**Kick-off: automatic pool cleaner, suction side**

Our customer is a brand that sells pool equipment online to owners of small and medium private pools. They want a cleaner that connects to the skimmer, wanders over the floor by itself and needs no power but the pump's suction. It is a cheap product, planned at 30,000 a year.

What it has to do:
- Run on filter pumps of 4 to 8 m³/h, with up to 0.3 bar of suction. The owner can set where surplus water starts to bypass the head, from 15 to 25 kPa.
- Swallow debris up to 10 mm.
- Reach any point 6.5 m from the skimmer, in water up to 2 m deep.
- Get away from steps and ladders unaided, and not mark a vinyl liner.
- Stand a pull of 100 N on the hose, because people haul the cleaner out by it.
- Live in chlorinated water and full sun.

It plugs into the weir plate of the skimmer, which takes a standard 38 mm pool hose cuff: 39 mm tapering to 37 mm over 60 mm.

Most returns in this trade are for breakage in the post, or because the buyer can't get the thing going. The complete kit may weigh 4 kg at most. Taken apart by hand, no piece may be longer than 800 mm or wider than 450 mm, and the packed kit must survive a drop of 0.8 m. The owner puts it together, and later changes whatever wears, without tools.

The maker is an injection moulder with a short hand assembly line. It has ultrasonic welding but no glue station, and its moulds have no unscrewing drives. Metal parts must stay few and simple.

**Design reasoning**

**What the water can do**

The pump gives me flow and suction, and everything has to come from those. The hard case is the weakest pump: 4 m³/h is 1.1 L/s. The hard case for strength is the 100 N haul on the hose. The 10 mm debris sets the smallest opening.

I look at three drives. A turbine with gears needs a passage 10 mm deep round its hub, so even with a 20 mm hub the rotor is 40 mm across, and its shafts and gears run in sand. A hinged flap that slams to and fro is simpler, but its pivot and hard edges still wear in sand. The third is a soft tube that the flow pinches shut and suction reopens. It has no pivot, and the one piece that wears is a moulding the owner can change. I take that.

The diaphragm is silicone with a 25 mm round bore that flattens to an oval of 33 by 12 mm. The oval has 311 mm², so 1.1 L/s passes at 3.6 m/s, with a dynamic pressure of ½ρv² ≈ 6 kPa to draw the walls in. The chamber round the tube connects to the hose, whose suction opens it again. Each closure stops the water column above. In the 280 mm inner pipe alone that column carries 1,000 × 0.28 × 0.0011 = 0.31 N·s, enough to give a 1.5 kg head 0.2 m/s before drag and friction. That looks like a usable step, but only a pool will prove it.

**Lean, and which way is up**

The jerk acts along the tube, so the tube leans. At 60 degrees from the floor only half of it drives the head forwards; at 45 degrees it is 71%. At 30 degrees the deflector ring described below would hang 7 mm above the floor, where at 45 it clears by about 62 mm. So it is 45.

The tube must not roll over. A steel bar of 30 × 22 × 38 mm, 195 g, hangs 38 mm under the axis. In water that is 1.7 N, or 0.064 N·m with the head on its side. A float on an arm above adds 0.9 N at a hinge 60 mm out, another 0.054 N·m. To get that from steel alone I would add about 165 g, and the head would sit heavier on the floor. The float's collar may swing 8 degrees to each side before two lugs on the body stop it. The bar is sawn, zinc plated and sealed in a box under the tube.

**Holding on without sticking**

A TPU disc 404 mm over its fin tips lies on the floor. Its sheet is scalloped between 364 and 312 mm, about 89,000 mm² within its outline. Every 1 kPa under it would press it down with 89 N, so the question is how to leak. Twenty-two runners 3 mm high and two low arches lead water in under the sheet, and 64 holes, about 1,500 mm² in all, let it through from above. The 36 fins have sloping outer edges, so that the rim rides up on what it meets.

The disc turns freely on a TPU foot. Eight slots in the foot's sole take in about 1,400 mm² with the disc at rest, against 491 mm² for a 25 mm bore. The rear slot is 36 wide and 13 mm high, for the large debris. Only the TPU of disc and foot bears on the liner under the head.

A ring 230 mm across turns freely on the tube's neck. At its lowest point it reaches 211 mm ahead of the disc's centre, 9 mm past the fins, so a step of about 70 to 200 mm meets something that rolls. It is HDPE, on four spokes.

**A swivel that carries the haul**

The hose must turn on the head, or it coils. The outer pipe runs in two acetal bearings 40 mm apart: the foot of a bushing and the mouth of the hand nut. The hose starts 172 mm above the upper one. A side pull of 1 N therefore loads the bearings with 5.3 and 4.3 N; at a friction of 0.2 on a 19.5 mm radius that is 0.04 N·m.

An acetal C-ring in a groove of the pipe works between two HDPE washers. Running suction of 0.3 bar on the 39 mm journal pulls it down with 36 N, and this seals the lower washer. A haul pulls it up against the nut's lip: 100 N on 130 mm² of groove wall is 0.8 MPa. The nut clamps the bushing's flange hard on the neck's end, so it can be tight while collar and ring keep 1.8 mm of end play.

**Hose and bypass**

The hose is bought: EVA sections of 38 × 700 mm. Each loses 60 mm in the next one's socket, so twelve give 7.7 m. The farthest point is √(6.5² + 2²) = 6.8 m away, which leaves 13% for the curve. I draw four sections with the valve on the last; the other eight repeat. A coated zinc clip in polyethylene, about 35 g in water, offsets the lift of the hose near the head.

The control valve takes a cuff's place in the weir plate. A poppet closes a 39 mm seat, 1,195 mm², in a ring that screws up and down over the spring. The spring is 2.2 mm stainless wire, 39 mm outside, with four active coils: 70,000 × 2.2⁴ / (8 × 36.8³ × 4) ≈ 1.0 N/mm. Compressed by 17.5 mm it gives 18 N and opens at 15 kPa. Three turns down, at 29.5 mm, it gives 30 N and 25 kPa. An O-ring of 63 × 2 mm drags on the skirt and keeps the setting.

**Making it**

At 30,000 a year nearly everything is injection moulded, in UV-stabilised grades for chlorinated water. Body, outer pipe and valve body are ASA, and most hinged or snapping pieces PP or acetal. The silicone is moulded on two mandrels that meet at the waist. Since no mould can unscrew, the four threads are coarse: 4 mm pitch, 1 mm deep, with 30 degree flanks. Split halves form the outside ones, and nut and valve ring are stripped warm off their cores. Long bores are drafted from both ends, so the inner pipe narrows from 25 to 22 mm in the middle, still more than the waist. Ultrasonic welds replace glue: energy directors on ASA, a shear joint on the PP float. Only three pieces are metal: bar, clip core and spring.

**Putting it together**

The weight goes into its box and the cover is welded on; then the inlet plate is welded into the throat. The foot stretches over the body's flange. Diaphragm, clamp ring and inner pipe form one set, fed in through the foot and drawn up until the diaphragm's bead buttons into the plate. Collar, deflector and bushing slide on from above. The outer pipe follows with nut, washers and C-ring. The float snaps to its arm and the arm is pinned to the collar. The disc stretches on next, and hose, hose weight and valve come last.

To change the diaphragm, the owner undoes the nut by hand, takes the outer pipe off and pulls the set out through the foot. The clamp ring is 34.0 mm across and passes the plate's 34.8 mm bore. There are no cables. The outer pipe travels separately in the carton, with the nut on it, so that a drop can't use it as a lever on the neck. The price is that nothing then holds collar, deflector and bushing on the neck, so the owner has to slide them on first. The inner pipe still stands 230 mm out of the neck, so it needs a cardboard cradle in the carton along that length, which isn't drawn yet.

**Check against the brief**

- Movement at 4 to 8 m³/h: to be tested.
- Bypass from 15 to 25 kPa: met at nominal sizes, 15.1 to 25.4 kPa, but a spring 2% weak misses 25, so the ring needs more than three turns of travel. Within one turn above the 15 kPa setting the skirt leaves the O-ring, so weaker settings won't hold.
- Debris of 10 mm: not met as drawn. From the foot's bore on it passes, since the narrowest place is the open waist at 12 mm. Ahead of that the gap under the disc is only 3 mm, and 8 at its hub, and the soft disc must ride over anything thicker. This is the price of a disc that holds on. It is too high: before release, disc and foot must be redrawn to give such a piece more than 10 mm of clear height all the way to the rear slot. More water will then leak in under the disc, so the release also waits for a run on a pool floor at 4 m³/h, with 10 mm debris, that shows both pick-up and hold.
- Reach: met, 7.7 m of hose for 6.8 m.
- Steps and ladders: to be tested. A wall or an upright rail meets the leaning pipe before the ring. If the head hangs there, the pipe needs a roller too.
- Liner: soft contact under the head; marking to be tested. The hose weight drags on the end of a stub of its zinc core, which must move off the underside.
- 100 N haul: to be tested. Along the pipe the swivel holds it, at 0.8 MPa where ASA yields near 45. Square to the pipe it puts 530 N on the nut's mouth and bends the pipe at the C-ring's groove with 13.8 N·m, about 8 MPa without the notch effect of its sharp corners, which need a radius. The hose's push-fit cuffs and the foot's soft lip are in the same path; whichever slips needs deeper barbs or a thicker lip.
- Chlorine and sun: grades chosen, ageing to be tested. If the weight box's weld leaks, only the zinc protects the steel, so each box needs a leak check on the line. Chlorine also attacks acetal: should nut or C-ring crack, it takes another plastic.
- Weir plate: met, 39 to 37 mm over 60 mm.
- Mass: met by estimate; 1.5 kg head, 1.8 kg hose, 0.3 kg valve and clip make 3.6 kg.
- Packed pieces: met, 700 mm hose and 404 mm disc.
- Drop of 0.8 m: to be tested.
- No tools: to be tested. The layout asks for none, but fingers must pull the barbed inner pipe out of a worn diaphragm, and spread the C-ring out of its groove to change a slip washer. If they can't, the barbs must shrink and the C-ring must get ears.
- Getting it going: not shown; instructions have to be written and tried on first-time owners.
- Cheapness: not costed; moulds, bought hose and assembly time are still to be priced.

design.py (build123d, millimetres) builds the pieces and their assembly, and ends with product, the parts list, where each made piece names the folder of its shop programs. Its other words: bodies: what moves as one, the first standing still; joins: how the copies of a body hold; joints: a tree, each at 0 in the pose drawn; after: joints that move first; holds_by: the pair that keeps a setting, or hand, or load; lifted: off the floor for this move; stops: copies that meet at the end of a range; springs: their two ends; order: each copy with the way it comes from, and how far; show: about six seconds of the product at work; comes_out: pulls right out; limbs: a latch, tab or flap that bends as part of its piece; yearly: how many are made in a year; spec: the ratings, loads, sizes and flows of such a product; lead: screwed in along its way. Part 1 of 2:

FILE: design.py
"""Suction-side pool cleaner, diaphragm type: head, hose, hose weight and control valve."""
import math

from build123d import *


# ---- The tube's axis. A station is a distance along it, from where it crosses the disc's axis.
LEAN = 45
AXIS_Z = 14
DRAFT = math.tan(math.radians(0.6))  # long cores and ribs
HUB_DRAFT = math.tan(math.radians(0.9))
PLAY = 0.3  # wet plain bearings
LEAD_IN = 0.5
FILM = 3  # of water under the disc, from whose underside the head's heights count
# Moulded threads: split halves form the outside ones, and the inside ones strip off their cores
THREAD_PITCH, THREAD_DEPTH, THREAD_LAND, THREAD_PLAY = 4, 1, 1.4, 0.15
THREAD_FLANK = math.tan(math.radians(30))
# Ultrasonic welds. Their stock is drawn as moulded, reaching into the piece with which it melts
DIRECTOR_H, DIRECTOR_W, DIRECTOR_TIP = 0.35, 0.5, 0.06  # energy director, on ASA
SHEAR_FIT, SHEAR_L, FLASH_TRAP = 0.3, 1.5, 0.7  # shear joint, on PP: interference on the diameter, and collapse

# ---- Finned disc
SHEET = 3.5
DISC_BORE_R = 44.6
HUB_RISE, HUB_FLAT_R, HUB_FOOT_R = 5, 57, 72
FINS = 36
NOTCH_R, NOTCH_W, POINT_R, POINT_W = 156, 7, 182, 7
FIN_ROOT_R, FIN_TIP_R, FIN_H, FIN_NOSE = 152, 199, 26, 2.8
FIN_T, FIN_TIP_T = 4.5, 3.3
RUNNERS, RUNNER_FROM, RUNNER_TO, RUNNER_W = 24, 83, 152, 5
CREASES, CREASE_FIRST, CREASE_R, CREASE_H = 2, 135, 9, 1.5  # low radial arches, each in place of a runner
DISC_HOLES = [(76, 8, 8, 0), (93, 5, 24, 7.5), (116, 5, 24, 7.5), (138, 5, 8, 37.5)]  # radius, diameter, count, first angle

# ---- Foot pad
FOOT_FLAT, FOOT_H, FOOT_RIM_Z = 57, 31, 22
FOOT_FRONT = 65  # the front flat lies further out, under the leaning tube
FOOT_NECK_R, FOOT_BORE_R = 44, 41.2
SOLE_R, SOLE_T = 55, 4.5
TREAD_AT, TREAD_W, TREAD_L, TREAD_DEPTH = 48, 7, 9, 4.5
SOLE_SLOTS, SLOT_W, SLOT_H = 8, 20, FILM + HUB_RISE  # as high as the room under the disc's hub
REAR_SLOT_W, REAR_SLOT_H = 36, 13  # the soft hub lifts here, clear of both blocks; 1550 mm2 of intake in all
BLOCK_R, BLOCK_W, BLOCK_Z = 54, 18, 9.2
FLANGE_INSET, FLANGE_Z, FLANGE_T = 3.5, 24.8, 4.3
LIP_INSET, LIP_SQUEEZE = 8.5, 0.9

# ---- Body
WALL = 2.5
BODY_R, SKIRT_R, SKIRT_TOP = 27, 29, 52
BEAD_R, BEAD_FROM, SHOULDER = 29, 106, 113.2
NECK_R, NECK_TOP = 25, 212
THROAT_R, SEAT_TOP = 26.2, 51
CHAMBER_R, NECK_BORE_R, CORES_MEET = 24, 21.5, 182
FLARE = [(27, 42, -40, 50), (31, 35, -29, 50), (36, 31, -21, 50), (45, 26, -8, 50)]  # height, half width, rear and front of each ellipse
LUG_Y, LUG_W, LUG_TOP = -18, 6, 118
BOX_FROM, BOX_TO, BOX_RIM_Y = 71, 120, 43
BOX_HALF_W, BOX_ROOT_HALF_W, BOX_CORNER = 19.5, 18, 4
COVER = [(0, 0, 0), (3.5, 0.5, 0.1), (7, 2.4, 0.7), (9.5, 5.6, 2), (10.5, 9, 4)]  # depth from the rim, drawn in at the sides and at the ends
BOX_GUSSET_AT, BOX_GUSSET_Y, BOX_GUSSET_X, BOX_GUSSET_T = 95, 27, 22, 2.4
NECK_THREAD_R, NECK_THREAD_FROM, NECK_TURNS = 24.6, 190, 5
GATE_FLAT = 47.6  # from the tube's axis to a flat on the flange's rear edge
WEIGHT_W, WEIGHT_H, WEIGHT_L, WEIGHT_MITRE, WEIGHT_R = 30, 22, 38, 16, 3  # its corners stay clear of the cover's dome
WEIGHT_CRUSH = 0.3  # of the cover's ribs on the weight

# ---- Diaphragm, inlet plate and inner pipe
MOUTH, DIAPHRAGM_L, DIAPHRAGM_BORE_R, MEMBRANE = 40, 140, 12.5, 1.8
PLATE_T, PLATE_BORE_R, PLATE_PLAY = 6, 17.4, 0.15  # its bore passes the diaphragm's ring, so the drive comes out through the foot
INLET_BEAD_R, INLET_BACK_BEAD_R = 21, 19.5
WAIST = [(58, 12.5, 12.5), (72, 13.2, 11.7), (92, 15.3, 8.4), (112, 16.5, 6), (128, 15.6, 7.9), (144, 13.3, 11.6), (156, 12.5, 12.5)]  # station, half width and half gap of the bore
OUTLET_R, OUTLET_GRIP, END_SQUEEZE = 16.4, 18, 0.5
RIBS, RIB_PITCH, RIB_T, RIB_FROM, RIB_TO = 5, 4.4, 2, 120, 162
BAND_FROM, BAND_W, BAND_R, BAND_T = 169, 4, 15.6, 1.4
INNER_R, INNER_BORE_R, INNER_TOP = 13.75, 12.5, 442
RIDGE_R, RIDGE_W, BARB = 15.5, 2.5, 0.5
GUIDE_R, GUIDE_FROM, GUIDE_TO, GUIDE_T = 15, 422, 438, 1.8

# ---- Swivel: outer pipe, bushing, slip washers, C-ring, hand nut
PIPE_R, JOURNAL_R, PIPE_FROM, HOSE_AT = 19, 19.5, 185, 398
PIPE_BORE_R = 16.7
PIPE_RIDGES, PIPE_RIDGE_R, PIPE_RIDGE_W = (251, 262), 22.5, 3.5
CUFF_L, CUFF_ROOT_R, CUFF_TIP_R = 60, 19.5, 18.5  # 38 mm pool hose cuff, taper of 2 degrees
CUFF_GRIP, CUFF_BARBS, CUFF_BARB = 0.3, (14, 28), 0.4  # each socket is this much smaller in radius than its spigot
BUSH_L, BUSH_FLANGE_T, BUSH_FLANGE_R = 26, 2, 23.1  # the flange passes the crests of the nut's thread
JOURNAL_PLAY = 0.2  # in the bushing's foot and in the nut's mouth, two acetal bearings 40 apart
WASHER_T, C_RING_T, C_RING_R, C_GROOVE, C_GAP = 1, 3, 21.7, 1.2, 4  # air leaves the chamber through the gap
NUT_FROM, NUT_TO, NUT_R, NUT_TOP_R = 186.5, 226, 27, 22.5  # screwed home, it leaves collar and deflector 1.8 of end play
NUT_TURNS, NUT_OFF = 3, 4  # turns of its thread, and turns until it comes off
NUT_RIBS, NUT_RIB_R, NUT_RIB_W = 10, 28.3, 7

# ---- Float collar, arm and float
SLEEVE_R, COLLAR_FROM, COLLAR_TO = 28, 113.5, 140
COLLAR_SWING = 8  # to each side
HINGE_OUT, HINGE_AT, BARREL_R, BARREL_HALF, WEB_T = 60, 115, 4.4, 22.6, 3
GUSSET_X, GUSSET_T = 12, 2
WEB_RISE, EAR_X, HEEL_R = 9, 28, 12
PIN_R, PIN_HEAD_R, PIN_HEAD_T = 2.8, 4.6, 3.5
PIN_NECK_R, PIN_SLOT_W, PIN_SLOT_L, PIN_FLUTE_W, PIN_WEB = 2, 1.6, 9, 2, 2
CATCH_AT, CATCH_BOSS_R = 31.5, 3.6  # the left eye's boss, behind which the pin's barbs catch
EYE_R, EYE_FROM, EYE_TO, EYE_FLOOR, EYE_RECESS_R = 8, 23, 35, 27, 5.4
RAIL_X, RAIL_T, RAIL_RIB_W, RAIL_RIB_T = 26, 3.6, 9, 3
RAIL_HALF_H = (4.6, 10.5)  # at the eye and at the stud
STUD_AT, STUD_R, STUD_BORE_R, BOSS_R, BOSS_TO = 114, 3.5, 2.4, 6.2, 31
STUD_CATCH, STUD_BARB, STUD_SLOT_W = 29, 0.6, 3  # the studs' barbs catch on a step in each boss
STOP_LUG_FROM = 20  # a lug inside each eye meets the collar's web, 8 degrees before the rails would meet the ring
BRACE_FROM, BRACE_TO, BRACE_Y, BRACE_T, BRACE_RIM = 25, 45, 3.5, 2.5, 1.5
FLOAT_AT, FLOAT_OFFSET = 156, 9.5
FLOAT_R, FLOAT_HALF, FLOAT_END_R, FLOAT_EASE, FLOAT_WALL = 24.5, 36, 18.5, 7, 3
TAB_T = 2.6
ARM_REST, ARM_LIFT = 4.5, 122

# ---- Deflector ring
RING_HUB_FROM, RING_HUB_TO, RING_AT = 140.3, 185.3, 181
RIM_R, RIM_W, RIM_H = 112.5, 5.5, 9.2
SPOKES = 4
SPOKE = [(24, 12.5, 4.2, 8), (34, 9.6, 4, 4.6), (70, 3.2, 2.5, 2.5), (104, 3, 2.5, 2.5), (112, 4.6, 2.7, 2.7)]  # radius, half width, height and depth
POCKET_TO, POCKET_HALF_W = 62, 7
RING_TAB_W, RING_TAB_L, RING_TAB_T = 7.5, 16, 2

# ---- Hose: four of its twelve sections, with the valve on the last
HOSE_R, HOSE_ROOT_R, HOSE_WALL, HOSE_PITCH, CUFF_BAND, CUFF_WALL = 23.5, 20.7, 1, 5.3, 10, 1.5
CLIP_R = 30.5  # the hose weight, on which the second section lies
SECTIONS = [  # points on the way, end, direction there, straight length before the end
    ([(49, 419, 450), (146, 501, 520)], (367, 548, 405), (0.5, 0.2, -1), CUFF_BAND),
    ([(346, 652, 97)], (162, 858, CLIP_R), (-1, 1.2, 0), 170),
    ([(103, 1055, HOSE_R + 4), (175, 1255, HOSE_R + 0.5)], (345, 1400, HOSE_R), (1, 0.6, 0), CUFF_BAND),
    ([(690, 1505, HOSE_R)], (975, 1500, HOSE_R), (1, -0.15, 0), CUFF_L),
]

# ---- Hose weight and control valve
CLIP_CORE_W, CLIP_CORE_ANGLE, CLIP_SKIN, CLIP_ANGLE = 24, 212, 2, 222  # 35 g under water, about the lift of four hose sections
CLIP_STUB_R, CLIP_FOOT_R, CLIP_RIB_H, CLIP_RIBS_BACK = 2, 1, 1.4, 26  # its rib lies in this groove of the hose, counted from the section's end
VALVE_L, BRANCH_AT, VALVE_R, VALVE_BORE_R, VALVE_WALL = 182, 84, 23, 17, 4
BRANCH_R, BRANCH_BORE_R, BRANCH_TOP, BRANCH_THREAD_FROM, BRANCH_TURNS = 32, 28, 68, 46.5, 5
LEDGE_Z, LEDGE_BORE_R = 28, 16.5  # the bypass is nowhere narrower than the hose's cuff, 855 mm2
DRAG_BORE, DRAG_CORD, DRAG_ROOT_R = 63, 2, 31.9  # O-ring 63 x 2, squeezed 13 to 21 %: the ring turns at about 1 N m
DRAG_AT, DRAG_GROOVE_W, DRAG_LAND = 41, 2.7, 1.5
VALVE_TURNS, VALVE_OFF = 3, 3  # turns down to its stop, and up until it comes off
DIAL_R, DIAL_H, DIAL_RIBS, DIAL_SEAT_R, DIAL_TURNS = 37, 46, 16, 19.5, 2
DIAL_DRAFT = math.tan(math.radians(0.7))
POPPET_R, POPPET_T, POPPET_LIFT, POPPET_WINGS, WING_T = 21.5, 2.5, 10, 4, 2.4
SPRING_WIRE, SPRING_OD, SPRING_COILS, SPRING_FREE = 2.2, 39, 4, 67

# ---- The pose
DISC_TURN, RING_TURN = -1, 22

DISC = Pos(0, 0, FILM)
TUBE = DISC * Location((0, 0, AXIS_Z), (LEAN - 90, 0, 0))
LEVEL = TUBE.inverse() * DISC
COLLAR = TUBE * Rot(0, 0, COLLAR_SWING)
HINGE = COLLAR * Pos(0, -HINGE_OUT, HINGE_AT)
ARM = HINGE * Rot(-ARM_REST, 0, 0)
FLOAT_TILT = math.degrees(math.atan2(FLOAT_OFFSET, FLOAT_AT - STUD_AT))
FLOAT_REACH = math.hypot(FLOAT_OFFSET, FLOAT_AT - STUD_AT)
FLOAT_MOUTH_R = FLOAT_R - FLOAT_WALL + 0.3
FLOAT = ARM * Pos(0, -FLOAT_OFFSET, -FLOAT_AT) * Rot(-FLOAT_TILT, 0, 0)
DIAPHRAGM_TOP = MOUTH + DIAPHRAGM_L
PLATE_FROM = SEAT_TOP - PLATE_T
WASHER_AT = NECK_TOP + BUSH_FLANGE_T
C_RING_AT = WASHER_AT + WASHER_T
NUT_FLOOR = WASHER_AT - 1
NUT_LIP = C_RING_AT + C_RING_T + WASHER_T + 0.4
WEB_ROOT = HINGE_AT + (HINGE_OUT - SLEEVE_R + 6) * math.tan(math.radians(WEB_RISE))
RAIL_INSIDE = RAIL_X - RAIL_T / 2
DIAL_SEAT_Z = BRANCH_TOP + VALVE_TURNS * THREAD_PITCH
DIAL_FROM = DIAL_SEAT_Z + VALVE_WALL - DIAL_H
SPRING_FITTED = DIAL_SEAT_Z - POPPET_T - LEDGE_Z
CLIP_CORE_T = CLIP_R - HOSE_R - 2 * CLIP_SKIN
HOSE_ENDS = [Plane(end, x_dir=end_way, z_dir=Vector(end_way).cross(Vector(-end_way[1], end_way[0]))).location for _, end, end_way, _ in SECTIONS]
VALVE = HOSE_ENDS[-1] * Pos(CUFF_BAND, 0, 0)
BRANCH = VALVE * Pos(BRANCH_AT, 0, 0)
CLIP = HOSE_ENDS[1] * Pos(-CLIP_RIBS_BACK * HOSE_PITCH, 0, 0) * Rot(0, 90, 0)
SIDES = (1, -1)


def outline(plane, *corners):
    """A closed sketch through corners (u, v) or (u, v, corner radius)."""
    with BuildSketch() as flat:
        Polygon(*[c[:2] for c in corners], align=None)
        for u, v, radius in (c for c in corners if len(c) == 3):
            fillet(flat.vertices().sort_by_distance((u, v, 0))[0], radius)
    return plane * flat.sketch


def profile(*corners):
    """Half a section (radius, height), to be revolved about Z."""
    return outline(Plane.XZ, *corners)


def oval(plane, half_u, half_v, at=(0, 0), below=None):
    """An ellipse whose seam lies on the plane's u axis, whichever way it is longer; below: its depth under that axis, if that differs."""
    quarter = math.sqrt(0.5)
    ring = [(1, 0), (1, 1), (0, 1), (-1, 1), (-1, 0), (-1, -1), (0, -1), (1, -1), (1, 0)]
    points = [plane.from_local_coords((at[0] + u * half_u, at[1] + v * (below if below and v < 0 else half_v), 0)) for u, v in ring]
    arcs = [Edge.make_bezier(*points[k:k + 3], weights=[1, quarter, 1]) for k in range(0, 8, 2)]
    return Face(Wire(arcs))


def polar(radius, degrees):
    return radius * math.cos(math.radians(degrees)), radius * math.sin(math.radians(degrees))


def octagon(plane, inset, front_inset=None, radius=3):
    """The foot's outline, drawn in by inset."""
    flat, front = FOOT_FLAT - inset, FOOT_FRONT - (inset if front_inset is None else front_inset)
    half, front_half = flat * math.tan(math.radians(22.5)), flat * math.sqrt(2) - front
    right = [(half, -flat), (flat, -half), (flat, half), (front_half, front)]
    return outline(plane, *[(x, y, radius) for x, y in right], *[(-x, y, radius) for x, y in reversed(right)])


def box_plan(y, half_w, start, end, inset=0):
    """The weight box's outline at a depth y under the tube; its ends are crowned for draft."""
    x, a, b, radius, crown = half_w - inset, start + inset, end - inset, max(BOX_CORNER - inset, 1), 0.3
    return outline(Plane.XZ.offset(-y), (0, a - crown, 60), (x, a, radius), (x, b, radius), (0, b + crown, 60), (-x, b, radius), (-x, a, radius))


def flare(inset=0):
    """Sections through which the tube spreads into its flange."""
    return [LEVEL * oval(Plane.XY.offset(z - inset), half - inset, (front - rear) / 2 - inset, (0, (front + rear) / 2)) for z, half, rear, front in FLARE]


def thread(root_r, crest_r, start, turns):
    """The turns of a right-hand ridge about Z, whose middle leaves +X at the height start. Its crest has draft."""
    sunk_r = root_r + math.copysign(0.3, root_r - crest_r)
    crest, foot = THREAD_LAND / 2, THREAD_LAND / 2 + abs(crest_r - sunk_r) * THREAD_FLANK
    with BuildPart() as turn:
        sweep(profile((sunk_r, start - foot), (crest_r + 0.04, start - crest), (crest_r, start + crest), (sunk_r, start + foot)),
              Edge.make_helix(THREAD_PITCH, THREAD_PITCH, crest_r, (0, 0, start)), is_frenet=True)
    return [Pos(0, 0, k * THREAD_PITCH) * turn.part for k in range(turns)]


def cap_bore(male_r, floor, height, draft):
    """The radius of a drafted bore over an outside thread of radius male_r."""
    return male_r + THREAD_PLAY + (floor - height) * draft


def cap_thread(male_r, male_end, floor, turns, draft):
    """The ridge in such a bore, drawn up against the lower flanks of the outside thread's last turns."""
    first = male_end - turns * THREAD_PITCH
    root_r = cap_bore(male_r, floor, first - 3, draft)
    crest_r = root_r - THREAD_DEPTH
    return thread(root_r, crest_r, first - THREAD_LAND - (male_r - crest_r) * THREAD_FLANK - 0.05, turns)


def make_disc():
    notch_half, point_half = math.degrees(NOTCH_W / 2 / NOTCH_R), math.degrees(POINT_W / 2 / POINT_R)
    step = 360 / FINS
    with BuildPart() as fin:
        with BuildSketch(Plane.XZ):
            with Locations((FIN_TIP_R, FIN_H - FIN_NOSE)):
                Circle(FIN_NOSE)
            Polygon((FIN_ROOT_R, SHEET / 2), (POINT_R, SHEET / 2), (FIN_TIP_R, FIN_H - FIN_NOSE), align=None)
            make_hull()
        extrude(amount=FIN_T, both=True)
        taper = outline(Plane.YZ, (-FIN_T / 2, 0), (FIN_T / 2, 0), (FIN_TIP_T / 2, FIN_H + 1), (-FIN_TIP_T / 2, FIN_H + 1))
        extrude(taper, amount=2 * FIN_TIP_R, both=True, mode=Mode.INTERSECT)
    with BuildPart() as disc:
        revolve(profile((DISC_BORE_R + LEAD_IN, HUB_RISE), (HUB_FLAT_R, HUB_RISE, 8), (HUB_FOOT_R - 1, 0), (POINT_R + 1, 0), (POINT_R + 1, SHEET),
                        (HUB_FOOT_R, SHEET), (HUB_FLAT_R + 0.5, HUB_RISE + SHEET, 10), (DISC_BORE_R, HUB_RISE + SHEET), (DISC_BORE_R, HUB_RISE + LEAD_IN)), Axis.Z)
        with BuildSketch() as rim:
            scallop = [(POINT_R, -point_half), (POINT_R, point_half), (NOTCH_R, step / 2 - notch_half), (NOTCH_R, step / 2 + notch_half)]
            Polygon(*[polar(r, k * step + a) for k in range(FINS) for r, a in scallop], align=None)
            fillet(rim.vertices(), 3.5)
            for radius, d, count, first in DISC_HOLES:
                with PolarLocations(radius, count, first):
                    Circle(d / 2, mode=Mode.SUBTRACT)
        extrude(amount=FIN_H, mode=Mode.INTERSECT)
        with PolarLocations(0, FINS):
            add(fin.part)
        # Low runners keep the sheet off the floor, so that water and dirt get in under it
        middle, length = (RUNNER_FROM + RUNNER_TO) / 2, RUNNER_TO - RUNNER_FROM
        with BuildSketch():
            with PolarLocations(middle, RUNNERS):
                SlotOverall(length, RUNNER_W)
            with PolarLocations(middle, CREASES, CREASE_FIRST):
                Rectangle(length + 2, 2 * RUNNER_W, mode=Mode.SUBTRACT)
        extrude(amount=-FILM, taper=10)
        for radius, floor, mode in ((CREASE_R, SHEET / 2, Mode.ADD), (CREASE_R - SHEET, -1, Mode.SUBTRACT)):
            with BuildPart(mode=Mode.PRIVATE) as arch:
                axis_z = SHEET + CREASE_H - CREASE_R
                with BuildSketch(Plane.XY.offset(axis_z)):
                    SlotOverall(length - 2 * (CREASE_R - radius), 2 * radius)
                    split(bisect_by=Plane.XZ)
                revolve(axis=Axis((0, 0, axis_z), (1, 0, 0)))
                split(bisect_by=Plane.XY.offset(floor))
            with PolarLocations(middle, CREASES, CREASE_FIRST):
                add(arch.part, mode=mode)
    return disc.part


def make_foot():
    groove_top = FLANGE_Z + FLANGE_T - LIP_SQUEEZE
    with BuildPart() as foot:
        extrude(octagon(Plane.XY.offset(FOOT_RIM_Z), 0, radius=5), amount=FOOT_H - FOOT_RIM_Z, dir=(0, 0, 1))
        fillet(foot.edges().group_by(Axis.Z)[-1], 3)
        fillet(foot.edges().group_by(Axis.Z)[0], 1.5)
        revolve(profile((0, -FILM), (SOLE_R - 0.2, -FILM, 2), (SOLE_R, SOLE_T - 0.3, 0.5), (FOOT_NECK_R, SOLE_T), (FOOT_NECK_R, FOOT_RIM_Z + 1), (0, FOOT_RIM_Z + 1)), Axis.Z)
        # Two blocks keep the disc down on the sole
        extrude(outline(Plane.XY.offset(BLOCK_Z), *[(x * BLOCK_R, y * BLOCK_W / 2, 2) for x, y in ((1, -1), (1, 1), (-1, 1), (-1, -1))]), amount=FOOT_RIM_Z + 1 - BLOCK_Z)
        revolve(profile((0, -FILM), (FOOT_BORE_R + 1, -FILM), (FOOT_BORE_R + 0.2, 1 - FILM), (FOOT_BORE_R, REAR_SLOT_H - FILM + 0.5), (FOOT_BORE_R + 0.4, FOOT_H), (0, FOOT_H)), Axis.Z, mode=Mode.SUBTRACT)
        # The groove for the body's flange, under a lip with a lead-in
        extrude(octagon(Plane.XY.offset(FLANGE_Z), FLANGE_INSET), amount=groove_top - FLANGE_Z, dir=(0, 0, 1), mode=Mode.SUBTRACT)
        loft([octagon(Plane.XY.offset(z), inset, front) for z, inset, front in
              ((groove_top, LIP_INSET, LIP_INSET - 1), (groove_top + 1, LIP_INSET, LIP_INSET - 1), (FOOT_H, LIP_INSET - 1.5, LIP_INSET - 3))], ruled=True, mode=Mode.SUBTRACT)
        # The blocks are cored from above
        with BuildSketch(Plane.XY.offset(FLANGE_Z)):
            with GridLocations(BLOCK_R + FOOT_NECK_R - 4, 0, 2, 1):
                RectangleRounded(6, BLOCK_W - 7, 1.5)
        extrude(amount=BLOCK_Z + 3.5 - FLANGE_Z, taper=1, mode=Mode.SUBTRACT)
        # The sole's pads are cored from below; the two beside the rear slot are too narrow for it
        pitch = 360 / SOLE_SLOTS
        with BuildSketch(Plane.XY.offset(-FILM)):
            with PolarLocations(TREAD_AT, SOLE_SLOTS - 2, 1.5 * pitch - 90, (SOLE_SLOTS - 2) * pitch):
                RectangleRounded(TREAD_W, TREAD_L, 2)
        extrude(amount=TREAD_DEPTH, taper=3, mode=Mode.SUBTRACT)
        # Water and dirt enter between the sole's pads, through the largest slot at the rear
        for k in range(SOLE_SLOTS):
            half, roof = (SLOT_W / 2, SLOT_H - FILM) if k else (REAR_SLOT_W / 2, REAR_SLOT_H - FILM)
            slot = outline(Plane.XZ.rotated((0, 0, k * pitch)), (-half - 0.5, -FILM - 1), (half + 0.5, -FILM - 1), (half - 0.5, roof), (0.5 - half, roof))
            extrude(slot, amount=SOLE_R + 1, dir=(*polar(1, k * pitch - 90), 0), mode=Mode.SUBTRACT)
    return foot.part


def make_body():
    low, root_r = -2 * SKIRT_R, NECK_THREAD_R - THREAD_DEPTH
    with BuildPart() as flange:
        extrude(octagon(Plane.XY.offset(FLANGE_Z), FLANGE_INSET), amount=FLANGE_T, dir=(0, 0, 1))
        ridge = FLANGE_Z + FLANGE_T - 0.05
        roof = outline(Plane.XZ, (-FOOT_FLAT, 0), (FOOT_FLAT, 0), (FOOT_FLAT, ridge - FOOT_FLAT * DRAFT), (0, ridge), (-FOOT_FLAT, ridge - FOOT_FLAT * DRAFT))
        extrude(roof, amount=FOOT_FRONT, both=True, mode=Mode.INTERSECT)
    with BuildPart() as body:
        revolve(profile((0, low), (SKIRT_R, low), (SKIRT_R, SKIRT_TOP, 3), (BODY_R, SKIRT_TOP + 3, 3), (BODY_R, BEAD_FROM, 2), (BEAD_R, BEAD_FROM + 3, 3),
                        (BEAD_R, SHOULDER - 0.1, 0.8), (NECK_R, SHOULDER), (NECK_R, RING_HUB_TO + LEAD_IN), (root_r, NECK_THREAD_FROM - 2),
                        (root_r, NECK_TOP - 0.3), (root_r - 0.3, NECK_TOP), (0, NECK_TOP)), Axis.Z)
        split(bisect_by=Plane(LEVEL * Pos(0, 0, FLANGE_Z + 1)), keep=Keep.TOP)
        add(LEVEL * flange.part)
        # A flat on the flange's rear edge sinks the gate's vestige inside the foot's groove
        split(bisect_by=Plane.XZ.offset(GATE_FLAT), keep=Keep.BOTTOM)
        loft(flare())
        # The weight box hangs under the tube, open downward
        loft([box_plan(y, half, BOX_FROM, end) for y, half, end in
              ((14, BOX_ROOT_HALF_W - 0.5, SHOULDER - 3), (BEAD_R, BOX_ROOT_HALF_W, SHOULDER - 0.6), (BOX_RIM_Y, BOX_HALF_W, BOX_TO))], ruled=True)
        # A small gusset ties each of its sides to the tube
        for side in SIDES:
            gusset = [(BOX_GUSSET_X, 14), (BOX_GUSSET_X, 18), (BOX_ROOT_HALF_W - 0.5, BOX_GUSSET_Y + 2), (BOX_ROOT_HALF_W - 0.5, 14)]
            extrude(outline(Plane.XY.offset(BOX_GUSSET_AT), *[(side * x, y) for x, y in gusset]), amount=BOX_GUSSET_T / 2, both=True)
        with BuildPart(mode=Mode.SUBTRACT):
            loft([box_plan(y, half, BOX_FROM + lean, end, WALL) for y, half, lean, end in
                  ((18, BOX_ROOT_HALF_W - 0.5, 0.3, SHOULDER - 2.5), (BEAD_R, BOX_ROOT_HALF_W, 0.2, SHOULDER - 0.6), (BOX_RIM_Y, BOX_HALF_W, 0, BOX_TO))], ruled=True)
            Cylinder(BODY_R + 0.1, 2 * NECK_TOP, mode=Mode.SUBTRACT)
        # Two lugs on the bead limit the collar's swing
        flank = math.sqrt(BODY_R ** 2 - LUG_Y ** 2) * math.tan(math.radians(1))
        with BuildPart():
            with BuildSketch(Plane.YZ):
                with Locations((LUG_Y, (BEAD_FROM + 1 + LUG_TOP) / 2)):
                    SlotOverall(LUG_TOP - BEAD_FROM - 1 + 2 * flank, LUG_W + 2 * flank, rotation=90)
            extrude(amount=BEAD_R, both=True, taper=1)
            Cylinder(BEAD_R + 0.6, 2 * NECK_TOP, mode=Mode.INTERSECT)
        # Throat with the inlet plate's seat and shoulder, diaphragm chamber, bushing seat
        neck_bore = NECK_BORE_R - (NECK_TOP - CORES_MEET) * DRAFT
        revolve(profile((0, low), (THROAT_R + (PLATE_FROM - low) * DRAFT, low),
                        (THROAT_R - PLATE_T * DRAFT, SEAT_TOP), (CHAMBER_R, SEAT_TOP), (CHAMBER_R - (BEAD_FROM - SEAT_TOP) * DRAFT, BEAD_FROM + 5),
                        (NECK_BORE_R + 1.1, LUG_TOP), (NECK_BORE_R + 0.4, CORES_MEET - 6), (neck_bore, CORES_MEET), (NECK_BORE_R, NECK_TOP - 0.3),
                        (NECK_BORE_R + 0.3, NECK_TOP), (0, NECK_TOP)), Axis.Z, mode=Mode.SUBTRACT)
        loft(flare(BODY_R - CHAMBER_R + 0.3), mode=Mode.SUBTRACT)
        # A lead-in breaks the edge where the throat runs out through the flange
        mouth = oval(Plane.XY.offset(FLANGE_Z - 1), THROAT_R, THROAT_R / math.cos(math.radians(LEAN)), (0, FLANGE_Z + 1.2 - AXIS_Z))
        extrude(LEVEL * mouth, amount=3, mode=Mode.SUBTRACT)
        # The thread begins and ends on the mould's parting
        add(thread(root_r, NECK_THREAD_R, NECK_THREAD_FROM, NECK_TURNS), rotation=(0, 0, 90))
    return body.part


def make_weight():
    rise = WEIGHT_H / 2 * math.tan(math.radians(WEIGHT_MITRE))
    with BuildPart() as weight:
        with BuildSketch():
            RectangleRounded(WEIGHT_W, WEIGHT_H, WEIGHT_R)
        extrude(amount=WEIGHT_L + rise)
        split(bisect_by=Plane.XY.offset(WEIGHT_L).rotated((WEIGHT_MITRE, 0, 0)), keep=Keep.BOTTOM)
    return weight.part


def make_weight_cover():
    rib_tip, floor = BODY_R + 0.1 + WEIGHT_H - WEIGHT_CRUSH, BOX_RIM_Y + COVER[-1][0] - WALL
    middle = (BOX_FROM + BOX_TO) / 2
    with BuildPart() as cover:
        loft([box_plan(BOX_RIM_Y + depth, BOX_HALF_W - side, BOX_FROM + end, BOX_TO - end) for depth, side, end in COVER])
        shrink = 1 - WALL / COVER[-1][0]
        loft([box_plan(BOX_RIM_Y + depth * shrink, BOX_HALF_W - side * shrink, BOX_FROM + end / 4, BOX_TO - end / 4, WALL) for depth, side, end in COVER], mode=Mode.SUBTRACT)
        # The energy director runs all round the rim
        with BuildPart():
            for edge, mode in ((-1, Mode.ADD), (1, Mode.SUBTRACT)):
                loft([box_plan(y, BOX_HALF_W, BOX_FROM, BOX_TO, (WALL + edge * width) / 2) for y, width in
                      ((BOX_RIM_Y - DIRECTOR_H, DIRECTOR_TIP), (BOX_RIM_Y, DIRECTOR_W))], ruled=True, mode=mode)
        # Two pointed ribs are crushed on the weight as the director collapses, and hold it tight; two tongues locate the cover
        for side in SIDES:
            rib = [(-0.7, floor + 1), (-0.7, floor - 0.1), (-0.1, rib_tip), (0.1, rib_tip), (0.7, floor - 0.1), (0.7, floor + 1)]
            extrude(outline(Plane.XY.offset(middle), *[(side * WEIGHT_W / 6 + x, y) for x, y in rib]), amount=WEIGHT_L / 2 - 3, both=True)
        inner, outer = WEIGHT_W / 2 + 0.1, BOX_HALF_W - WALL
        for side in SIDES:
            tongue = outline(Plane.XY.offset(middle), *[(side * x, BOX_RIM_Y + y) for x, y in ((inner + 0.1, -2), (outer - 0.35, -2), (outer - 0.05, 0), (outer + 0.5, 0.6), (outer - 0.5, 5.5), (inner - 0.1, 5.5))])
            extrude(tongue, amount=WEIGHT_L / 3, both=True)
    return cover.part


def make_inlet_plate():
    """Welded to the throat's shoulder, it closes the chamber. The diaphragm is buttoned into its bore."""
    rim, weld_r = THROAT_R - PLATE_PLAY, (CHAMBER_R + THROAT_R) / 2 - 0.2
    director = [(weld_r + DIRECTOR_W / 2, PLATE_T), (weld_r + DIRECTOR_TIP / 2, PLATE_T + DIRECTOR_H), (weld_r - DIRECTOR_TIP / 2, PLATE_T + DIRECTOR_H), (weld_r - DIRECTOR_W / 2, PLATE_T)]
    with BuildPart() as plate:
        revolve(profile((PLATE_BORE_R + LEAD_IN, 0), (rim, 0), (rim - 0.1, PLATE_T - LEAD_IN), (rim - LEAD_IN, PLATE_T), *director,
                        (CHAMBER_R - 0.3, PLATE_T), (CHAMBER_R - 0.4, WALL, 0.6), (PLATE_BORE_R + 2.3, WALL, 0.6), (PLATE_BORE_R + 2.2, PLATE_T),
                        (PLATE_BORE_R + LEAD_IN, PLATE_T), (PLATE_BORE_R, PLATE_T - LEAD_IN), (PLATE_BORE_R + 0.1, LEAD_IN)), Axis.Z)
    return plate.part


def waist(wall):
    return [oval(Plane.XY.offset(s), half_w + wall, half_gap + wall) for s, half_w, half_gap in WAIST]


def make_diaphragm():
    bore, start, end = DIAPHRAGM_BORE_R, WAIST[0][0], WAIST[-1][0]
    socket = DIAPHRAGM_TOP - OUTLET_GRIP
    with BuildPart() as diaphragm:
        loft(waist(MEMBRANE))
        # Lengthwise ribs stiffen the outlet side, so that the waist shuts first
        with BuildPart():
            with BuildSketch(Plane.XY.offset(RIB_FROM)):
                with GridLocations(RIB_PITCH, 0, RIBS, 1):
                    Rectangle(RIB_T, 2 * OUTLET_R)
            extrude(amount=RIB_TO - RIB_FROM)
            loft([oval(Plane.XY.offset(s), OUTLET_R + 1, half) for s, half in ((RIB_FROM, 7), (RIB_FROM + 16, 13.6), (RIB_TO, OUTLET_R - 1))], mode=Mode.INTERSECT)
            Cylinder(OUTLET_R - 0.3, 2 * RIB_TO + 2, mode=Mode.INTERSECT)
        # Inlet bead, with the groove that grips the inlet plate
        revolve(profile((0, MOUTH), (INLET_BEAD_R, MOUTH, 2.5), (INLET_BEAD_R, PLATE_FROM), (PLATE_BORE_R + END_SQUEEZE + 0.1, PLATE_FROM), (PLATE_BORE_R + END_SQUEEZE + 0.1, SEAT_TOP), (INLET_BACK_BEAD_R, SEAT_TOP),
                        (INLET_BACK_BEAD_R, SEAT_TOP + 1.5), (bore + MEMBRANE + 0.5, start + 1), (0, start + 1)), Axis.Z)
        # Outlet socket, with the groove for the ring
        revolve(profile((0, end - 1), (bore + MEMBRANE + 0.5, end - 1), (OUTLET_R, socket - 1), (OUTLET_R, BAND_FROM), (BAND_R, BAND_FROM), (BAND_R, BAND_FROM + BAND_W),
                        (OUTLET_R, BAND_FROM + BAND_W), (OUTLET_R, DIAPHRAGM_TOP, 1), (0, DIAPHRAGM_TOP)), Axis.Z)
        loft(waist(0), mode=Mode.SUBTRACT)
        revolve(profile((0, MOUTH), (bore + 3, MOUTH), (bore + 0.3, MOUTH + 4, 4), (bore + 0.3, start + 0.5), (0, start + 0.5)), Axis.Z, mode=Mode.SUBTRACT)
        revolve(profile((0, end - 0.5), (bore + 0.3, end - 0.5), (bore + 0.3, socket), (INNER_R - END_SQUEEZE, socket), (INNER_R - END_SQUEEZE, DIAPHRAGM_TOP - 1), (INNER_R + 0.6, DIAPHRAGM_TOP), (0, DIAPHRAGM_TOP)),
                Axis.Z, mode=Mode.SUBTRACT)
    return diaphragm.part


def plain_ring(bore_r, outer_r, height, edge=0.3):
    return profile((bore_r + edge, 0), (outer_r, 0), (outer_r - height * DRAFT, height - edge), (outer_r - edge, height), (bore_r, height), (bore_r + height * DRAFT, edge))


def make_diaphragm_ring():
    with BuildPart() as band:
        revolve(plain_ring(BAND_R - 0.1, BAND_R + BAND_T, BAND_W), Axis.Z)
    return band.part


def make_inner_pipe():
    start = DIAPHRAGM_TOP - OUTLET_GRIP
    middle = (start + INNER_TOP) / 2
    barbs = [c for s in (start + 1.5, BAND_FROM + BAND_W + 1) for c in ((INNER_R, s), (INNER_R + BARB, s + 2.5), (INNER_R, s + 2.8))]
    with BuildPart() as pipe:
        revolve(profile((INNER_BORE_R, start), (INNER_R - 0.2, start), *barbs, (INNER_R, DIAPHRAGM_TOP), (RIDGE_R, DIAPHRAGM_TOP), (RIDGE_R, DIAPHRAGM_TOP + RIDGE_W / 2),
                        (INNER_R, DIAPHRAGM_TOP + RIDGE_W), (INNER_R, INNER_TOP - 1), (INNER_R - 0.2, INNER_TOP), (INNER_BORE_R, INNER_TOP),
                        (INNER_BORE_R - (middle - start) * DRAFT, middle)), Axis.Z)
        # Four short ribs guide its top, where the outer pipe is widest: 1.3 of play passes sand, and the swivel doesn't drag them round
        with BuildPart(mode=Mode.PRIVATE) as guide:
            extrude(profile((INNER_R - 0.6, GUIDE_FROM), (GUIDE_R, GUIDE_FROM + 5), (GUIDE_R, GUIDE_TO - 5), (INNER_R - 0.6, GUIDE_TO)), amount=GUIDE_T / 2, both=True)
        with PolarLocations(0, 4):
            add(guide.part)
    return pipe.part


def cuff_radius(along):
    return CUFF_ROOT_R + (CUFF_TIP_R - CUFF_ROOT_R) * along / CUFF_L


def male_cuff():
    """Corners (distance from its root, radius) of a spigot with two barbs."""
    barbs = [c for s in CUFF_BARBS for c in ((s, cuff_radius(s)), (s + 0.4, cuff_radius(s) + CUFF_BARB), (s + 3, cuff_radius(s + 3)))]
    return [(0, CUFF_ROOT_R), *barbs, (CUFF_L - LEAD_IN, CUFF_TIP_R), (CUFF_L, CUFF_TIP_R - LEAD_IN)]


def make_outer_pipe():
    top = HOSE_AT + CUFF_L
    middle = (PIPE_FROM + top) / 2
    groove_r, half = JOURNAL_R - C_GROOVE, PIPE_RIDGE_W / 2
    lower, upper = PIPE_RIDGES
    with BuildPart() as pipe:
        revolve(profile((PIPE_BORE_R, PIPE_FROM), (JOURNAL_R - LEAD_IN, PIPE_FROM), (JOURNAL_R, PIPE_FROM + 1),
                        (JOURNAL_R, C_RING_AT - PLAY), (groove_r, C_RING_AT - PLAY), (groove_r, C_RING_AT + C_RING_T), (JOURNAL_R, C_RING_AT + C_RING_T),
                        (JOURNAL_R, lower - half - 0.5, 0.5), (PIPE_RIDGE_R, lower - half + 0.2, 1.2), (PIPE_RIDGE_R, lower + half - 0.2, 1.2), (JOURNAL_R + 0.7, lower + half + 0.5, 0.5),
                        (JOURNAL_R + 0.7, upper - half - 0.5, 0.5), (PIPE_RIDGE_R, upper - half + 0.2, 1.2), (PIPE_RIDGE_R, upper + half - 0.2, 1.2), (PIPE_R, upper + half + 0.8, 1),
                        (PIPE_R, HOSE_AT - 8), *[(r, HOSE_AT + s) for s, r in male_cuff()], (PIPE_BORE_R, top),
                        (PIPE_BORE_R - (middle - PIPE_FROM) * DRAFT, middle)), Axis.Z)
    return pipe.part


def make_bushing():
    """Its flange lies on the neck's end, and is the hard seat against which the nut is tightened."""
    bore, seat_r, draft = JOURNAL_R + JOURNAL_PLAY, NECK_BORE_R - 0.1, BUSH_L * DRAFT
    with BuildPart() as bushing:
        revolve(profile((bore, -BUSH_L), (seat_r - draft - 0.4, -BUSH_L), (seat_r - draft, 1 - BUSH_L), (seat_r, 0), (BUSH_FLANGE_R, 0), (BUSH_FLANGE_R - 0.1, BUSH_FLANGE_T),
                        (bore + draft + LEAD_IN, BUSH_FLANGE_T), (bore + draft + 0.02, BUSH_FLANGE_T - LEAD_IN)), Axis.Z)
    return bushing.part


def make_slip_washer():
    with BuildPart() as washer:
        revolve(plain_ring(JOURNAL_R + 0.2, C_RING_R, WASHER_T, 0.2), Axis.Z)
    return washer.part


def make_c_ring():
    with BuildPart() as ring:
        revolve(plain_ring(JOURNAL_R - C_GROOVE + 0.1, C_RING_R, C_RING_T, 0.1), Axis.Z, revolution_arc=360 - C_GAP)
    return ring.part


def make_hand_nut():
    lip, room_r, pilot_r = NUT_LIP, C_RING_R + PLAY, BUSH_FLANGE_R + 0.25
    mouth_r, bearing_r = cap_bore(NECK_THREAD_R, NUT_FLOOR, NUT_FROM, HUB_DRAFT), JOURNAL_R + JOURNAL_PLAY
    with BuildPart() as rib:
        loft([outline(Plane.XY.offset(s), (NUT_TOP_R, -half - 1), (r, 0.8 - half, 0.8), (r, half - 0.8, 0.8), (NUT_TOP_R, half + 1)) for s, r, half in
              ((NUT_FROM, NUT_RIB_R, NUT_RIB_W / 2), (WASHER_AT, NUT_RIB_R - 0.5, NUT_RIB_W / 2 - 0.5), (lip, NUT_R - 2.2, NUT_RIB_W / 2 - 1))], ruled=True)
    with BuildPart() as nut:
        revolve(profile((0, NUT_FROM), (NUT_R + 0.1, NUT_FROM), (NUT_R - 0.3, lip - 1, 6), (NUT_TOP_R, lip + 4, 2), (NUT_TOP_R - 0.1, NUT_TO, 1), (0, NUT_TO)), Axis.Z)
        with PolarLocations(0, NUT_RIBS):
            add(rib.part)
        # The bore, the step that centres and clamps the bushing, the lip over the upper washer, and the pipe's upper bearing
        revolve(profile((0, NUT_FROM), (mouth_r + 0.3, NUT_FROM), (mouth_r, NUT_FROM + 0.3), (NECK_THREAD_R + THREAD_PLAY, NUT_FLOOR), (pilot_r, NUT_FLOOR), (pilot_r, WASHER_AT),
                        (room_r + 0.1, WASHER_AT), (room_r, lip), (bearing_r + 0.1, lip), (bearing_r, NUT_TO), (0, NUT_TO)), Axis.Z, mode=Mode.SUBTRACT)
        add(cap_thread(NECK_THREAD_R, NECK_THREAD_FROM + NECK_TURNS * THREAD_PITCH, NUT_FLOOR, NUT_TURNS, HUB_DRAFT), rotation=(0, 0, 90))
    return nut.part


def sleeve(start, end, parting, tightest):
    """A hub that turns on the neck: its outside has draft both ways from the parting, its bore from its tightest place."""
    bore = NECK_R + PLAY
    return profile((bore + (tightest - start) * HUB_DRAFT + 0.3, start), (SLEEVE_R - (parting - start) * HUB_DRAFT, start), (SLEEVE_R, parting),
                   (SLEEVE_R - (end - parting) * HUB_DRAFT, end, 0.6), (bore + (end - tightest) * HUB_DRAFT, end), (bore, tightest))


def make_collar():
    # The notch's near side meets the lug's outer corner, its far side the inner one
    near = math.degrees(math.asin((LUG_Y + LUG_W / 2) / SLEEVE_R)) + COLLAR_SWING
    far = math.degrees(math.asin((LUG_Y - LUG_W / 2) / (NECK_R + PLAY))) - COLLAR_SWING
    web = Plane((0, -HINGE_OUT, HINGE_AT)).rotated((WEB_RISE, 0, 0))
    clear = EYE_R + 0.5
    with BuildPart() as collar:
        # The web, with an ear on each side on which the arm's heels rest out of the water
        right = [(BARREL_HALF, 0), (BARREL_HALF, clear), (EAR_X, clear), (EAR_X, HEEL_R, 1.5), (BARREL_HALF, HEEL_R + 6, 3), (BARREL_HALF, HINGE_OUT - 10)]
        extrude(outline(web, *right, *[(-c[0], *c[1:]) for c in reversed(right)]), amount=WEB_T / 2, both=True)
        with Locations((0, -HINGE_OUT, HINGE_AT)):
            Cylinder(BARREL_R, 2 * BARREL_HALF, rotation=(0, 90, 0))
        root = -math.sqrt((SLEEVE_R - 2) ** 2 - (GUSSET_X + GUSSET_T) ** 2)
        for side in SIDES:
            # Gussets behind the web
            with BuildPart():
                extrude(outline(Plane.YZ, (3 - HINGE_OUT, HINGE_AT + 0.5), (root, WEB_ROOT), (root, COLLAR_TO - 3)), amount=BARREL_HALF, both=True)
                foot, crest = GUSSET_T / 2 + 0.1, GUSSET_T / 2 + 0.1 - (COLLAR_TO - HINGE_AT) * HUB_DRAFT
                blade = outline(Plane.XZ, *[(side * GUSSET_X + x, s) for x, s in ((-foot, HINGE_AT), (foot, HINGE_AT), (crest, COLLAR_TO), (-crest, COLLAR_TO))])
                extrude(blade, amount=HINGE_OUT, both=True, mode=Mode.INTERSECT)
        Cylinder(SLEEVE_R - 1, 2 * NECK_TOP, mode=Mode.SUBTRACT)
        revolve(sleeve(COLLAR_FROM, COLLAR_TO, WEB_ROOT, WEB_ROOT), Axis.Z)
        for side in SIDES:
            notch = [polar(r, a) for r, a in ((NECK_R - 2, near), (SLEEVE_R + 1, near), (SLEEVE_R + 1, (near + far) / 2), (SLEEVE_R + 1, far), (NECK_R - 2, far))]
            extrude(outline(Plane.XY.offset(COLLAR_FROM), *[(side * x, y) for x, y in notch]), amount=LUG_TOP + PLAY - COLLAR_FROM, dir=(0, 0, 1), mode=Mode.SUBTRACT)
        bore = PIN_R + 0.15
        mouth = bore + BARREL_HALF * DRAFT
        revolve(outline(Plane.XY.offset(HINGE_AT), *[(x, r - HINGE_OUT) for x, r in ((-BARREL_HALF, 0), (BARREL_HALF, 0), (BARREL_HALF, mouth + 0.3), (BARREL_HALF - LEAD_IN, mouth), (0, bore),
                                                                                   (LEAD_IN - BARREL_HALF, mouth), (-BARREL_HALF, mouth + 0.3))]),
                Axis((0, -HINGE_OUT, HINGE_AT), (1, 0, 0)), mode=Mode.SUBTRACT)
    return collar.part

def make_hinge_pin():
    head, catch, tip, barb_r = EYE_FLOOR + 0.1, -CATCH_AT - 0.2, -EYE_TO, PIN_R - 0.1
    flute_from, flute_to = 2 - BARREL_HALF, head + 0.6
    with BuildPart() as pin:
        revolve(outline(Plane.XY, (tip, 0), (tip, PIN_NECK_R - 0.3), (catch - 0.6, barb_r), (catch, barb_r), (catch, PIN_NECK_R), (-BARREL_HALF, PIN_NECK_R), (1 - BARREL_HALF, PIN_R),
                        (head, PIN_R), (head, PIN_HEAD_R), (head + PIN_HEAD_T - 1, PIN_HEAD_R, 1.5), (head + PIN_HEAD_T, 1.5, 4), (head + PIN_HEAD_T, 0)), Axis.X)
        # The split end, whose barbs snap out behind the left eye; the eye bears on the solid neck
        with BuildSketch():
            with Locations((tip, 0)):
                SlotOverall(2 * PIN_SLOT_L, PIN_SLOT_W)
        extrude(amount=PIN_HEAD_R, both=True, mode=Mode.SUBTRACT)
        for side in SIDES:
            with Locations((tip, 0, side * (PIN_R + 1.2))):
                Box(2 * (catch - tip), 2 * PIN_HEAD_R, 2 * PIN_R, mode=Mode.SUBTRACT)
            # A flute on each side keeps the shank's walls thin
            with BuildSketch(Plane.XY.offset(side * PIN_WEB / 2)):
                with Locations(((flute_from + flute_to) / 2, 0)):
                    SlotOverall(flute_to - flute_from, PIN_FLUTE_W)
            extrude(amount=side * PIN_HEAD_R, taper=-2, mode=Mode.SUBTRACT)
    return pin.part


def eye_bore(side):
    """The hole and recess of an eye: for the pin's shank and head on the right, for its neck and barbs on the left."""
    bore = (PIN_R if side > 0 else PIN_NECK_R) + 0.15
    floor = [(EYE_FLOOR, bore + 0.05)] if side > 0 else [(CATCH_AT, bore + 0.08), (CATCH_AT, CATCH_BOSS_R), (EYE_FLOOR, CATCH_BOSS_R + 0.1)]
    return outline(Plane.XY, *[(side * x, r) for x, r in ((EYE_FROM - 0.3, 0), (EYE_FROM - 0.3, bore), *floor, (EYE_FLOOR, EYE_RECESS_R - 0.2),
                                                          (EYE_TO - LEAD_IN, EYE_RECESS_R), (EYE_TO, EYE_RECESS_R + LEAD_IN), (EYE_TO, 0))])


def stud_bore(side):
    """The hole in a rail's boss, with the step on which the stud's barbs catch."""
    recess_r = STUD_R + STUD_BARB + 0.3
    return outline(Plane.XY.offset(-STUD_AT), *[(side * x, r) for x, r in ((RAIL_INSIDE - 1, 0), (RAIL_INSIDE - 1, STUD_R + 0.04), (STUD_CATCH, STUD_R + 0.1), (STUD_CATCH, recess_r),
                                                                           (EYE_TO, recess_r + 0.15), (EYE_TO, 0))])


def stop_lug():
    """Corners (y, z) of the lug inside an eye. The first two lie on the web's back when the arm is right up."""
    web = Plane.YZ.rotated((WEB_RISE + ARM_REST + ARM_LIFT, 0, 0))
    inner, outer = (web.from_local_coords((r, WEB_T / 2 + 0.02)) for r in (BARREL_R + 0.4, EYE_R - 0.6))
    return [(inner.Y, inner.Z), (outer.Y, outer.Z), (0.4 - EYE_R, 1.2), (0.4 - EYE_R, -1), (-BARREL_R - 0.4, -1)]


def make_float_arm():
    low, high = RAIL_HALF_H
    rib_half, deep = RAIL_RIB_W / 2, FLOAT_OFFSET + FLOAT_R
    brace_at, brace_w = (BRACE_FROM + BRACE_TO) / 2, BRACE_TO - BRACE_FROM
    ear = math.radians(WEB_RISE + ARM_REST)
    heel = (EYE_R + 0.5) * math.sin(ear) - WEB_T / 2 * math.cos(ear) - 0.02
    with BuildPart() as rail:
        with BuildSketch(Plane.YZ.offset(RAIL_X)):
            add(outline(Plane.XY, (0, heel + 0.17), (HEEL_R, heel - 0.07), (HEEL_R, heel - 3, 1.5), (low + 0.6, -12, 4), (high, -STUD_AT), (high, 16 - FLOAT_AT), (2 - FLOAT_OFFSET, 15 - FLOAT_AT),
                        (8 - deep, 15 - FLOAT_AT), (8 - deep, 19.8 - FLOAT_AT), (-high, 2 - STUD_AT, 12), (-low, 0)))
        extrude(amount=RAIL_T, both=True)
        thin = RAIL_T / 2 - deep * DRAFT
        extrude(outline(Plane.XY, *[(RAIL_X + x, y) for x, y in ((RAIL_T / 2, 0), (thin, deep), (-thin, deep), (-RAIL_T / 2, 0), (-thin, -deep), (thin, -deep))]),
                amount=FLOAT_AT, both=True, mode=Mode.INTERSECT)
        # The saddle in which the float lies
        with Locations((RAIL_X, -FLOAT_OFFSET, -FLOAT_AT)):
            Cylinder(FLOAT_R + 0.05, 2 * RAIL_T, rotation=(0, 90, 0), mode=Mode.SUBTRACT)
        with BuildPart():
            # Side ribs; the inner one stops short of the float's tab
            for end, inner in ((STUD_AT - BOSS_R - 1.5, -rib_half), (STUD_AT, 0)):
                with BuildSketch(Plane.XY.offset(2 - EYE_R)):
                    with Locations((RAIL_X + (inner + rib_half) / 2, 0)):
                        RectangleRounded(rib_half - inner, RAIL_RIB_T, 1.2)
                extrude(amount=EYE_R - 2 - end)
            # They dip into a shallow trough where the brace crosses
            with BuildSketch(Plane.XZ):
                with Locations((RAIL_X, -brace_at)):
                    Rectangle(RAIL_RIB_W, brace_w)
            extrude(amount=-BRACE_Y - BRACE_T, taper=2)
            trough = outline(Plane.YZ, *[(y, -brace_at + z) for y, z in ((-3, 1.5 - brace_w / 2), (BRACE_Y, 2.2 - brace_w / 2), (BRACE_Y, brace_w / 2 - 2.2), (-3, brace_w / 2 - 1.5))])
            extrude(trough, amount=2 * RAIL_X, both=True, mode=Mode.SUBTRACT)
        with Locations(((RAIL_X + BOSS_TO) / 2, 0, -STUD_AT)):
            Cone(BOSS_R, BOSS_R - 0.5, BOSS_TO - RAIL_X, rotation=(0, 90, 0))
        revolve(outline(Plane.XY, (EYE_FROM - 0.1, 0), (EYE_FROM + 0.1, EYE_R, 0.8), (EYE_TO, EYE_R, 1.2), (EYE_TO, 0)), Axis.X)
        extrude(outline(Plane.YZ.offset(STOP_LUG_FROM), *stop_lug()), amount=RAIL_X - STOP_LUG_FROM, dir=(1, 0, 0))
    with BuildPart() as arm:
        add(rail.part)
        mirror(about=Plane.YZ)
        for side in SIDES:
            revolve(eye_bore(side), Axis.X, mode=Mode.SUBTRACT)
            revolve(stud_bore(side), Axis((0, 0, -STUD_AT), (1, 0, 0)), mode=Mode.SUBTRACT)
        with BuildSketch(Plane.YZ):
            with Locations((BRACE_Y + BRACE_T / 2, -brace_at)):
                RectangleRounded(BRACE_T, brace_w - 1, 1)
            # A low rim runs along each edge of the brace
            with Locations((BRACE_Y, -brace_at)):
                with GridLocations(0, brace_w - 2 - BRACE_RIM, 1, 2):
                    RectangleRounded(2 * BRACE_RIM, BRACE_RIM, 0.5)
        extrude(amount=RAIL_X, both=True)
    return arm.part


def float_end(side):
    """Corners (x, radius) of the float's eased end, outside and then inside."""
    x, wall = FLOAT_HALF, FLOAT_WALL
    outside = [(side * (x - FLOAT_EASE + 2), FLOAT_R, 4), (side * (x - 0.6), FLOAT_END_R + 1, 3.5), (side * (x + 0.3), 0)]
    inside = [(side * (x + 0.3 - wall), 0), (side * (x - 0.6 - wall), FLOAT_END_R, 1.5), (side * (x - FLOAT_EASE + 1.2), FLOAT_R - wall - 0.4, 2)]
    return outside + inside


def make_float():
    seam = FLOAT_EASE - FLOAT_HALF
    with BuildPart() as shell:
        # Two tabs reach between the rails. Their split studs pass through the bosses, and the barbs tie the rails together
        for side in SIDES:
            with BuildPart():
                with BuildSketch(Plane.YZ):
                    with Locations((0, FLOAT_REACH)):
                        Circle(BOSS_R)
                    Rectangle(FLOAT_R, 1)
                    make_hull()
                    Circle(FLOAT_R - 1, mode=Mode.SUBTRACT)
                extrude(amount=FLOAT_HALF, both=True)
                middle, thin = side * (RAIL_INSIDE - 0.05 - TAB_T / 2), TAB_T / 2 - FLOAT_R * HUB_DRAFT
                lozenge = outline(Plane.XY, *[(middle + x, y) for x, y in ((TAB_T / 2, 0), (thin, FLOAT_R), (-thin, FLOAT_R), (-TAB_T / 2, 0), (-thin, -FLOAT_R), (thin, -FLOAT_R))])
                extrude(lozenge, amount=2 * FLOAT_REACH, both=True, mode=Mode.INTERSECT)
            with BuildPart():
                with Locations((side * (abs(middle) + STUD_CATCH + 0.1) / 2, 0, FLOAT_REACH)):
                    Cylinder(STUD_R, STUD_CATCH + 0.1 - abs(middle), rotation=(0, 90, 0))
                loft([oval(Plane.YZ.offset(side * x), half_w, half_h, (0, FLOAT_REACH)) for x, half_w, half_h in
                      ((STUD_CATCH + 0.1, STUD_R - 0.1, STUD_R + STUD_BARB), (STUD_CATCH + 0.5, STUD_R - 0.1, STUD_R + STUD_BARB), (BOSS_TO, STUD_R - 0.4, STUD_R - 0.2))], ruled=True)
                with BuildSketch(Plane.XZ):
                    with Locations((side * BOSS_TO, FLOAT_REACH)):
                        RectangleRounded(2 * (BOSS_TO - RAIL_INSIDE), STUD_SLOT_W, 1)
                extrude(amount=BOSS_R, taper=-1, mode=Mode.SUBTRACT)
                mirror(about=Plane.XZ, mode=Mode.INTERSECT)
        with Locations((0, 0, FLOAT_REACH)):
            Cylinder(STUD_BORE_R, 2 * FLOAT_HALF, rotation=(0, 90, 0), mode=Mode.SUBTRACT)
        # The mouth's chamfer leads the cap in, and then traps the weld's flash
        revolve(outline(Plane.XY, (seam, FLOAT_R), *float_end(1), (seam + FLASH_TRAP, FLOAT_MOUTH_R), (seam, FLOAT_MOUTH_R + FLASH_TRAP)), Axis.X)
    return shell.part


def make_float_cap():
    """Its spigot's nose is a pilot; the band behind it shears into the float's mouth under the horn, until the shoulder is home."""
    seam, band_r, pilot_r = FLOAT_EASE - FLOAT_HALF, FLOAT_MOUTH_R + SHEAR_FIT / 2, FLOAT_MOUTH_R - 0.1
    band_end = seam + FLASH_TRAP + SHEAR_L
    with BuildPart() as cap:
        revolve(outline(Plane.XY, (seam, FLOAT_R), (seam - 1.5, FLOAT_R - 0.1, 2), *float_end(-1)[1:5], (seam - 1, pilot_r - 1.6), (band_end + 2, pilot_r - 1.5),
                        (band_end + 2, pilot_r - 0.4), (band_end + 1.5, pilot_r - 0.03), (band_end, pilot_r), (band_end - 0.2, band_r - 0.03), (seam, band_r + 0.01)), Axis.X)
    return cap.part


def spoke_pocket(station, inset):
    start, end = SLEEVE_R + 0.4 + inset, POCKET_TO - inset
    return outline(Plane.XY.offset(station), (start, inset - POCKET_HALF_W, 1), (end, inset - 1.2), (end, 1.2 - inset), (start, POCKET_HALF_W - inset, 1))


def make_deflector():
    with BuildPart() as spoke:
        loft([oval(Plane.YZ.offset(r), half_w, height, (0, RING_AT), depth) for r, half_w, height, depth in SPOKE], ruled=True)
        # Its thick root is cored from the hose's side
        loft([spoke_pocket(RING_AT - 0.8, 0.4), spoke_pocket(RING_HUB_TO, 0)], ruled=True, mode=Mode.SUBTRACT)
        Cylinder(SLEEVE_R - 1, 2 * NECK_TOP, mode=Mode.SUBTRACT)
    with BuildPart() as ring:
        revolve(sleeve(RING_HUB_FROM, RING_HUB_TO, RING_AT, RING_HUB_FROM + LEAD_IN), Axis.Z)
        with BuildSketch(Plane.XZ):
            with Locations((RIM_R, RING_AT)):
                Ellipse(RIM_W / 2, RIM_H / 2)
        revolve(axis=Axis.Z)
        with PolarLocations(0, SPOKES):
            add(spoke.part)
        with Locations((0, -RIM_R, RING_AT)):
            Box(RING_TAB_W, RING_TAB_L, RING_TAB_T, align=(Align.MIN, Align.MIN, Align.CENTER))
    return ring.part


def hose_path(number):
    """A section's centre line: straight over its female cuff, then in a free curve."""
    through, _, _, straight = SECTIONS[number]
    start = Plane(HOSE_ENDS[number - 1] * Pos(CUFF_BAND, 0, 0) if number else TUBE * Pos(0, 0, HOSE_AT) * Rot(0, -90, 0))
    end = Plane(HOSE_ENDS[number])
    with BuildLine() as path:
        cuff = Line(start.origin, start.origin + start.x_dir * CUFF_L)
        Spline(cuff @ 1, *through, end.origin - end.x_dir * straight, tangents=(start.x_dir, end.x_dir))
        Line(end.origin - end.x_dir * straight, end.origin)
    return path.wire()
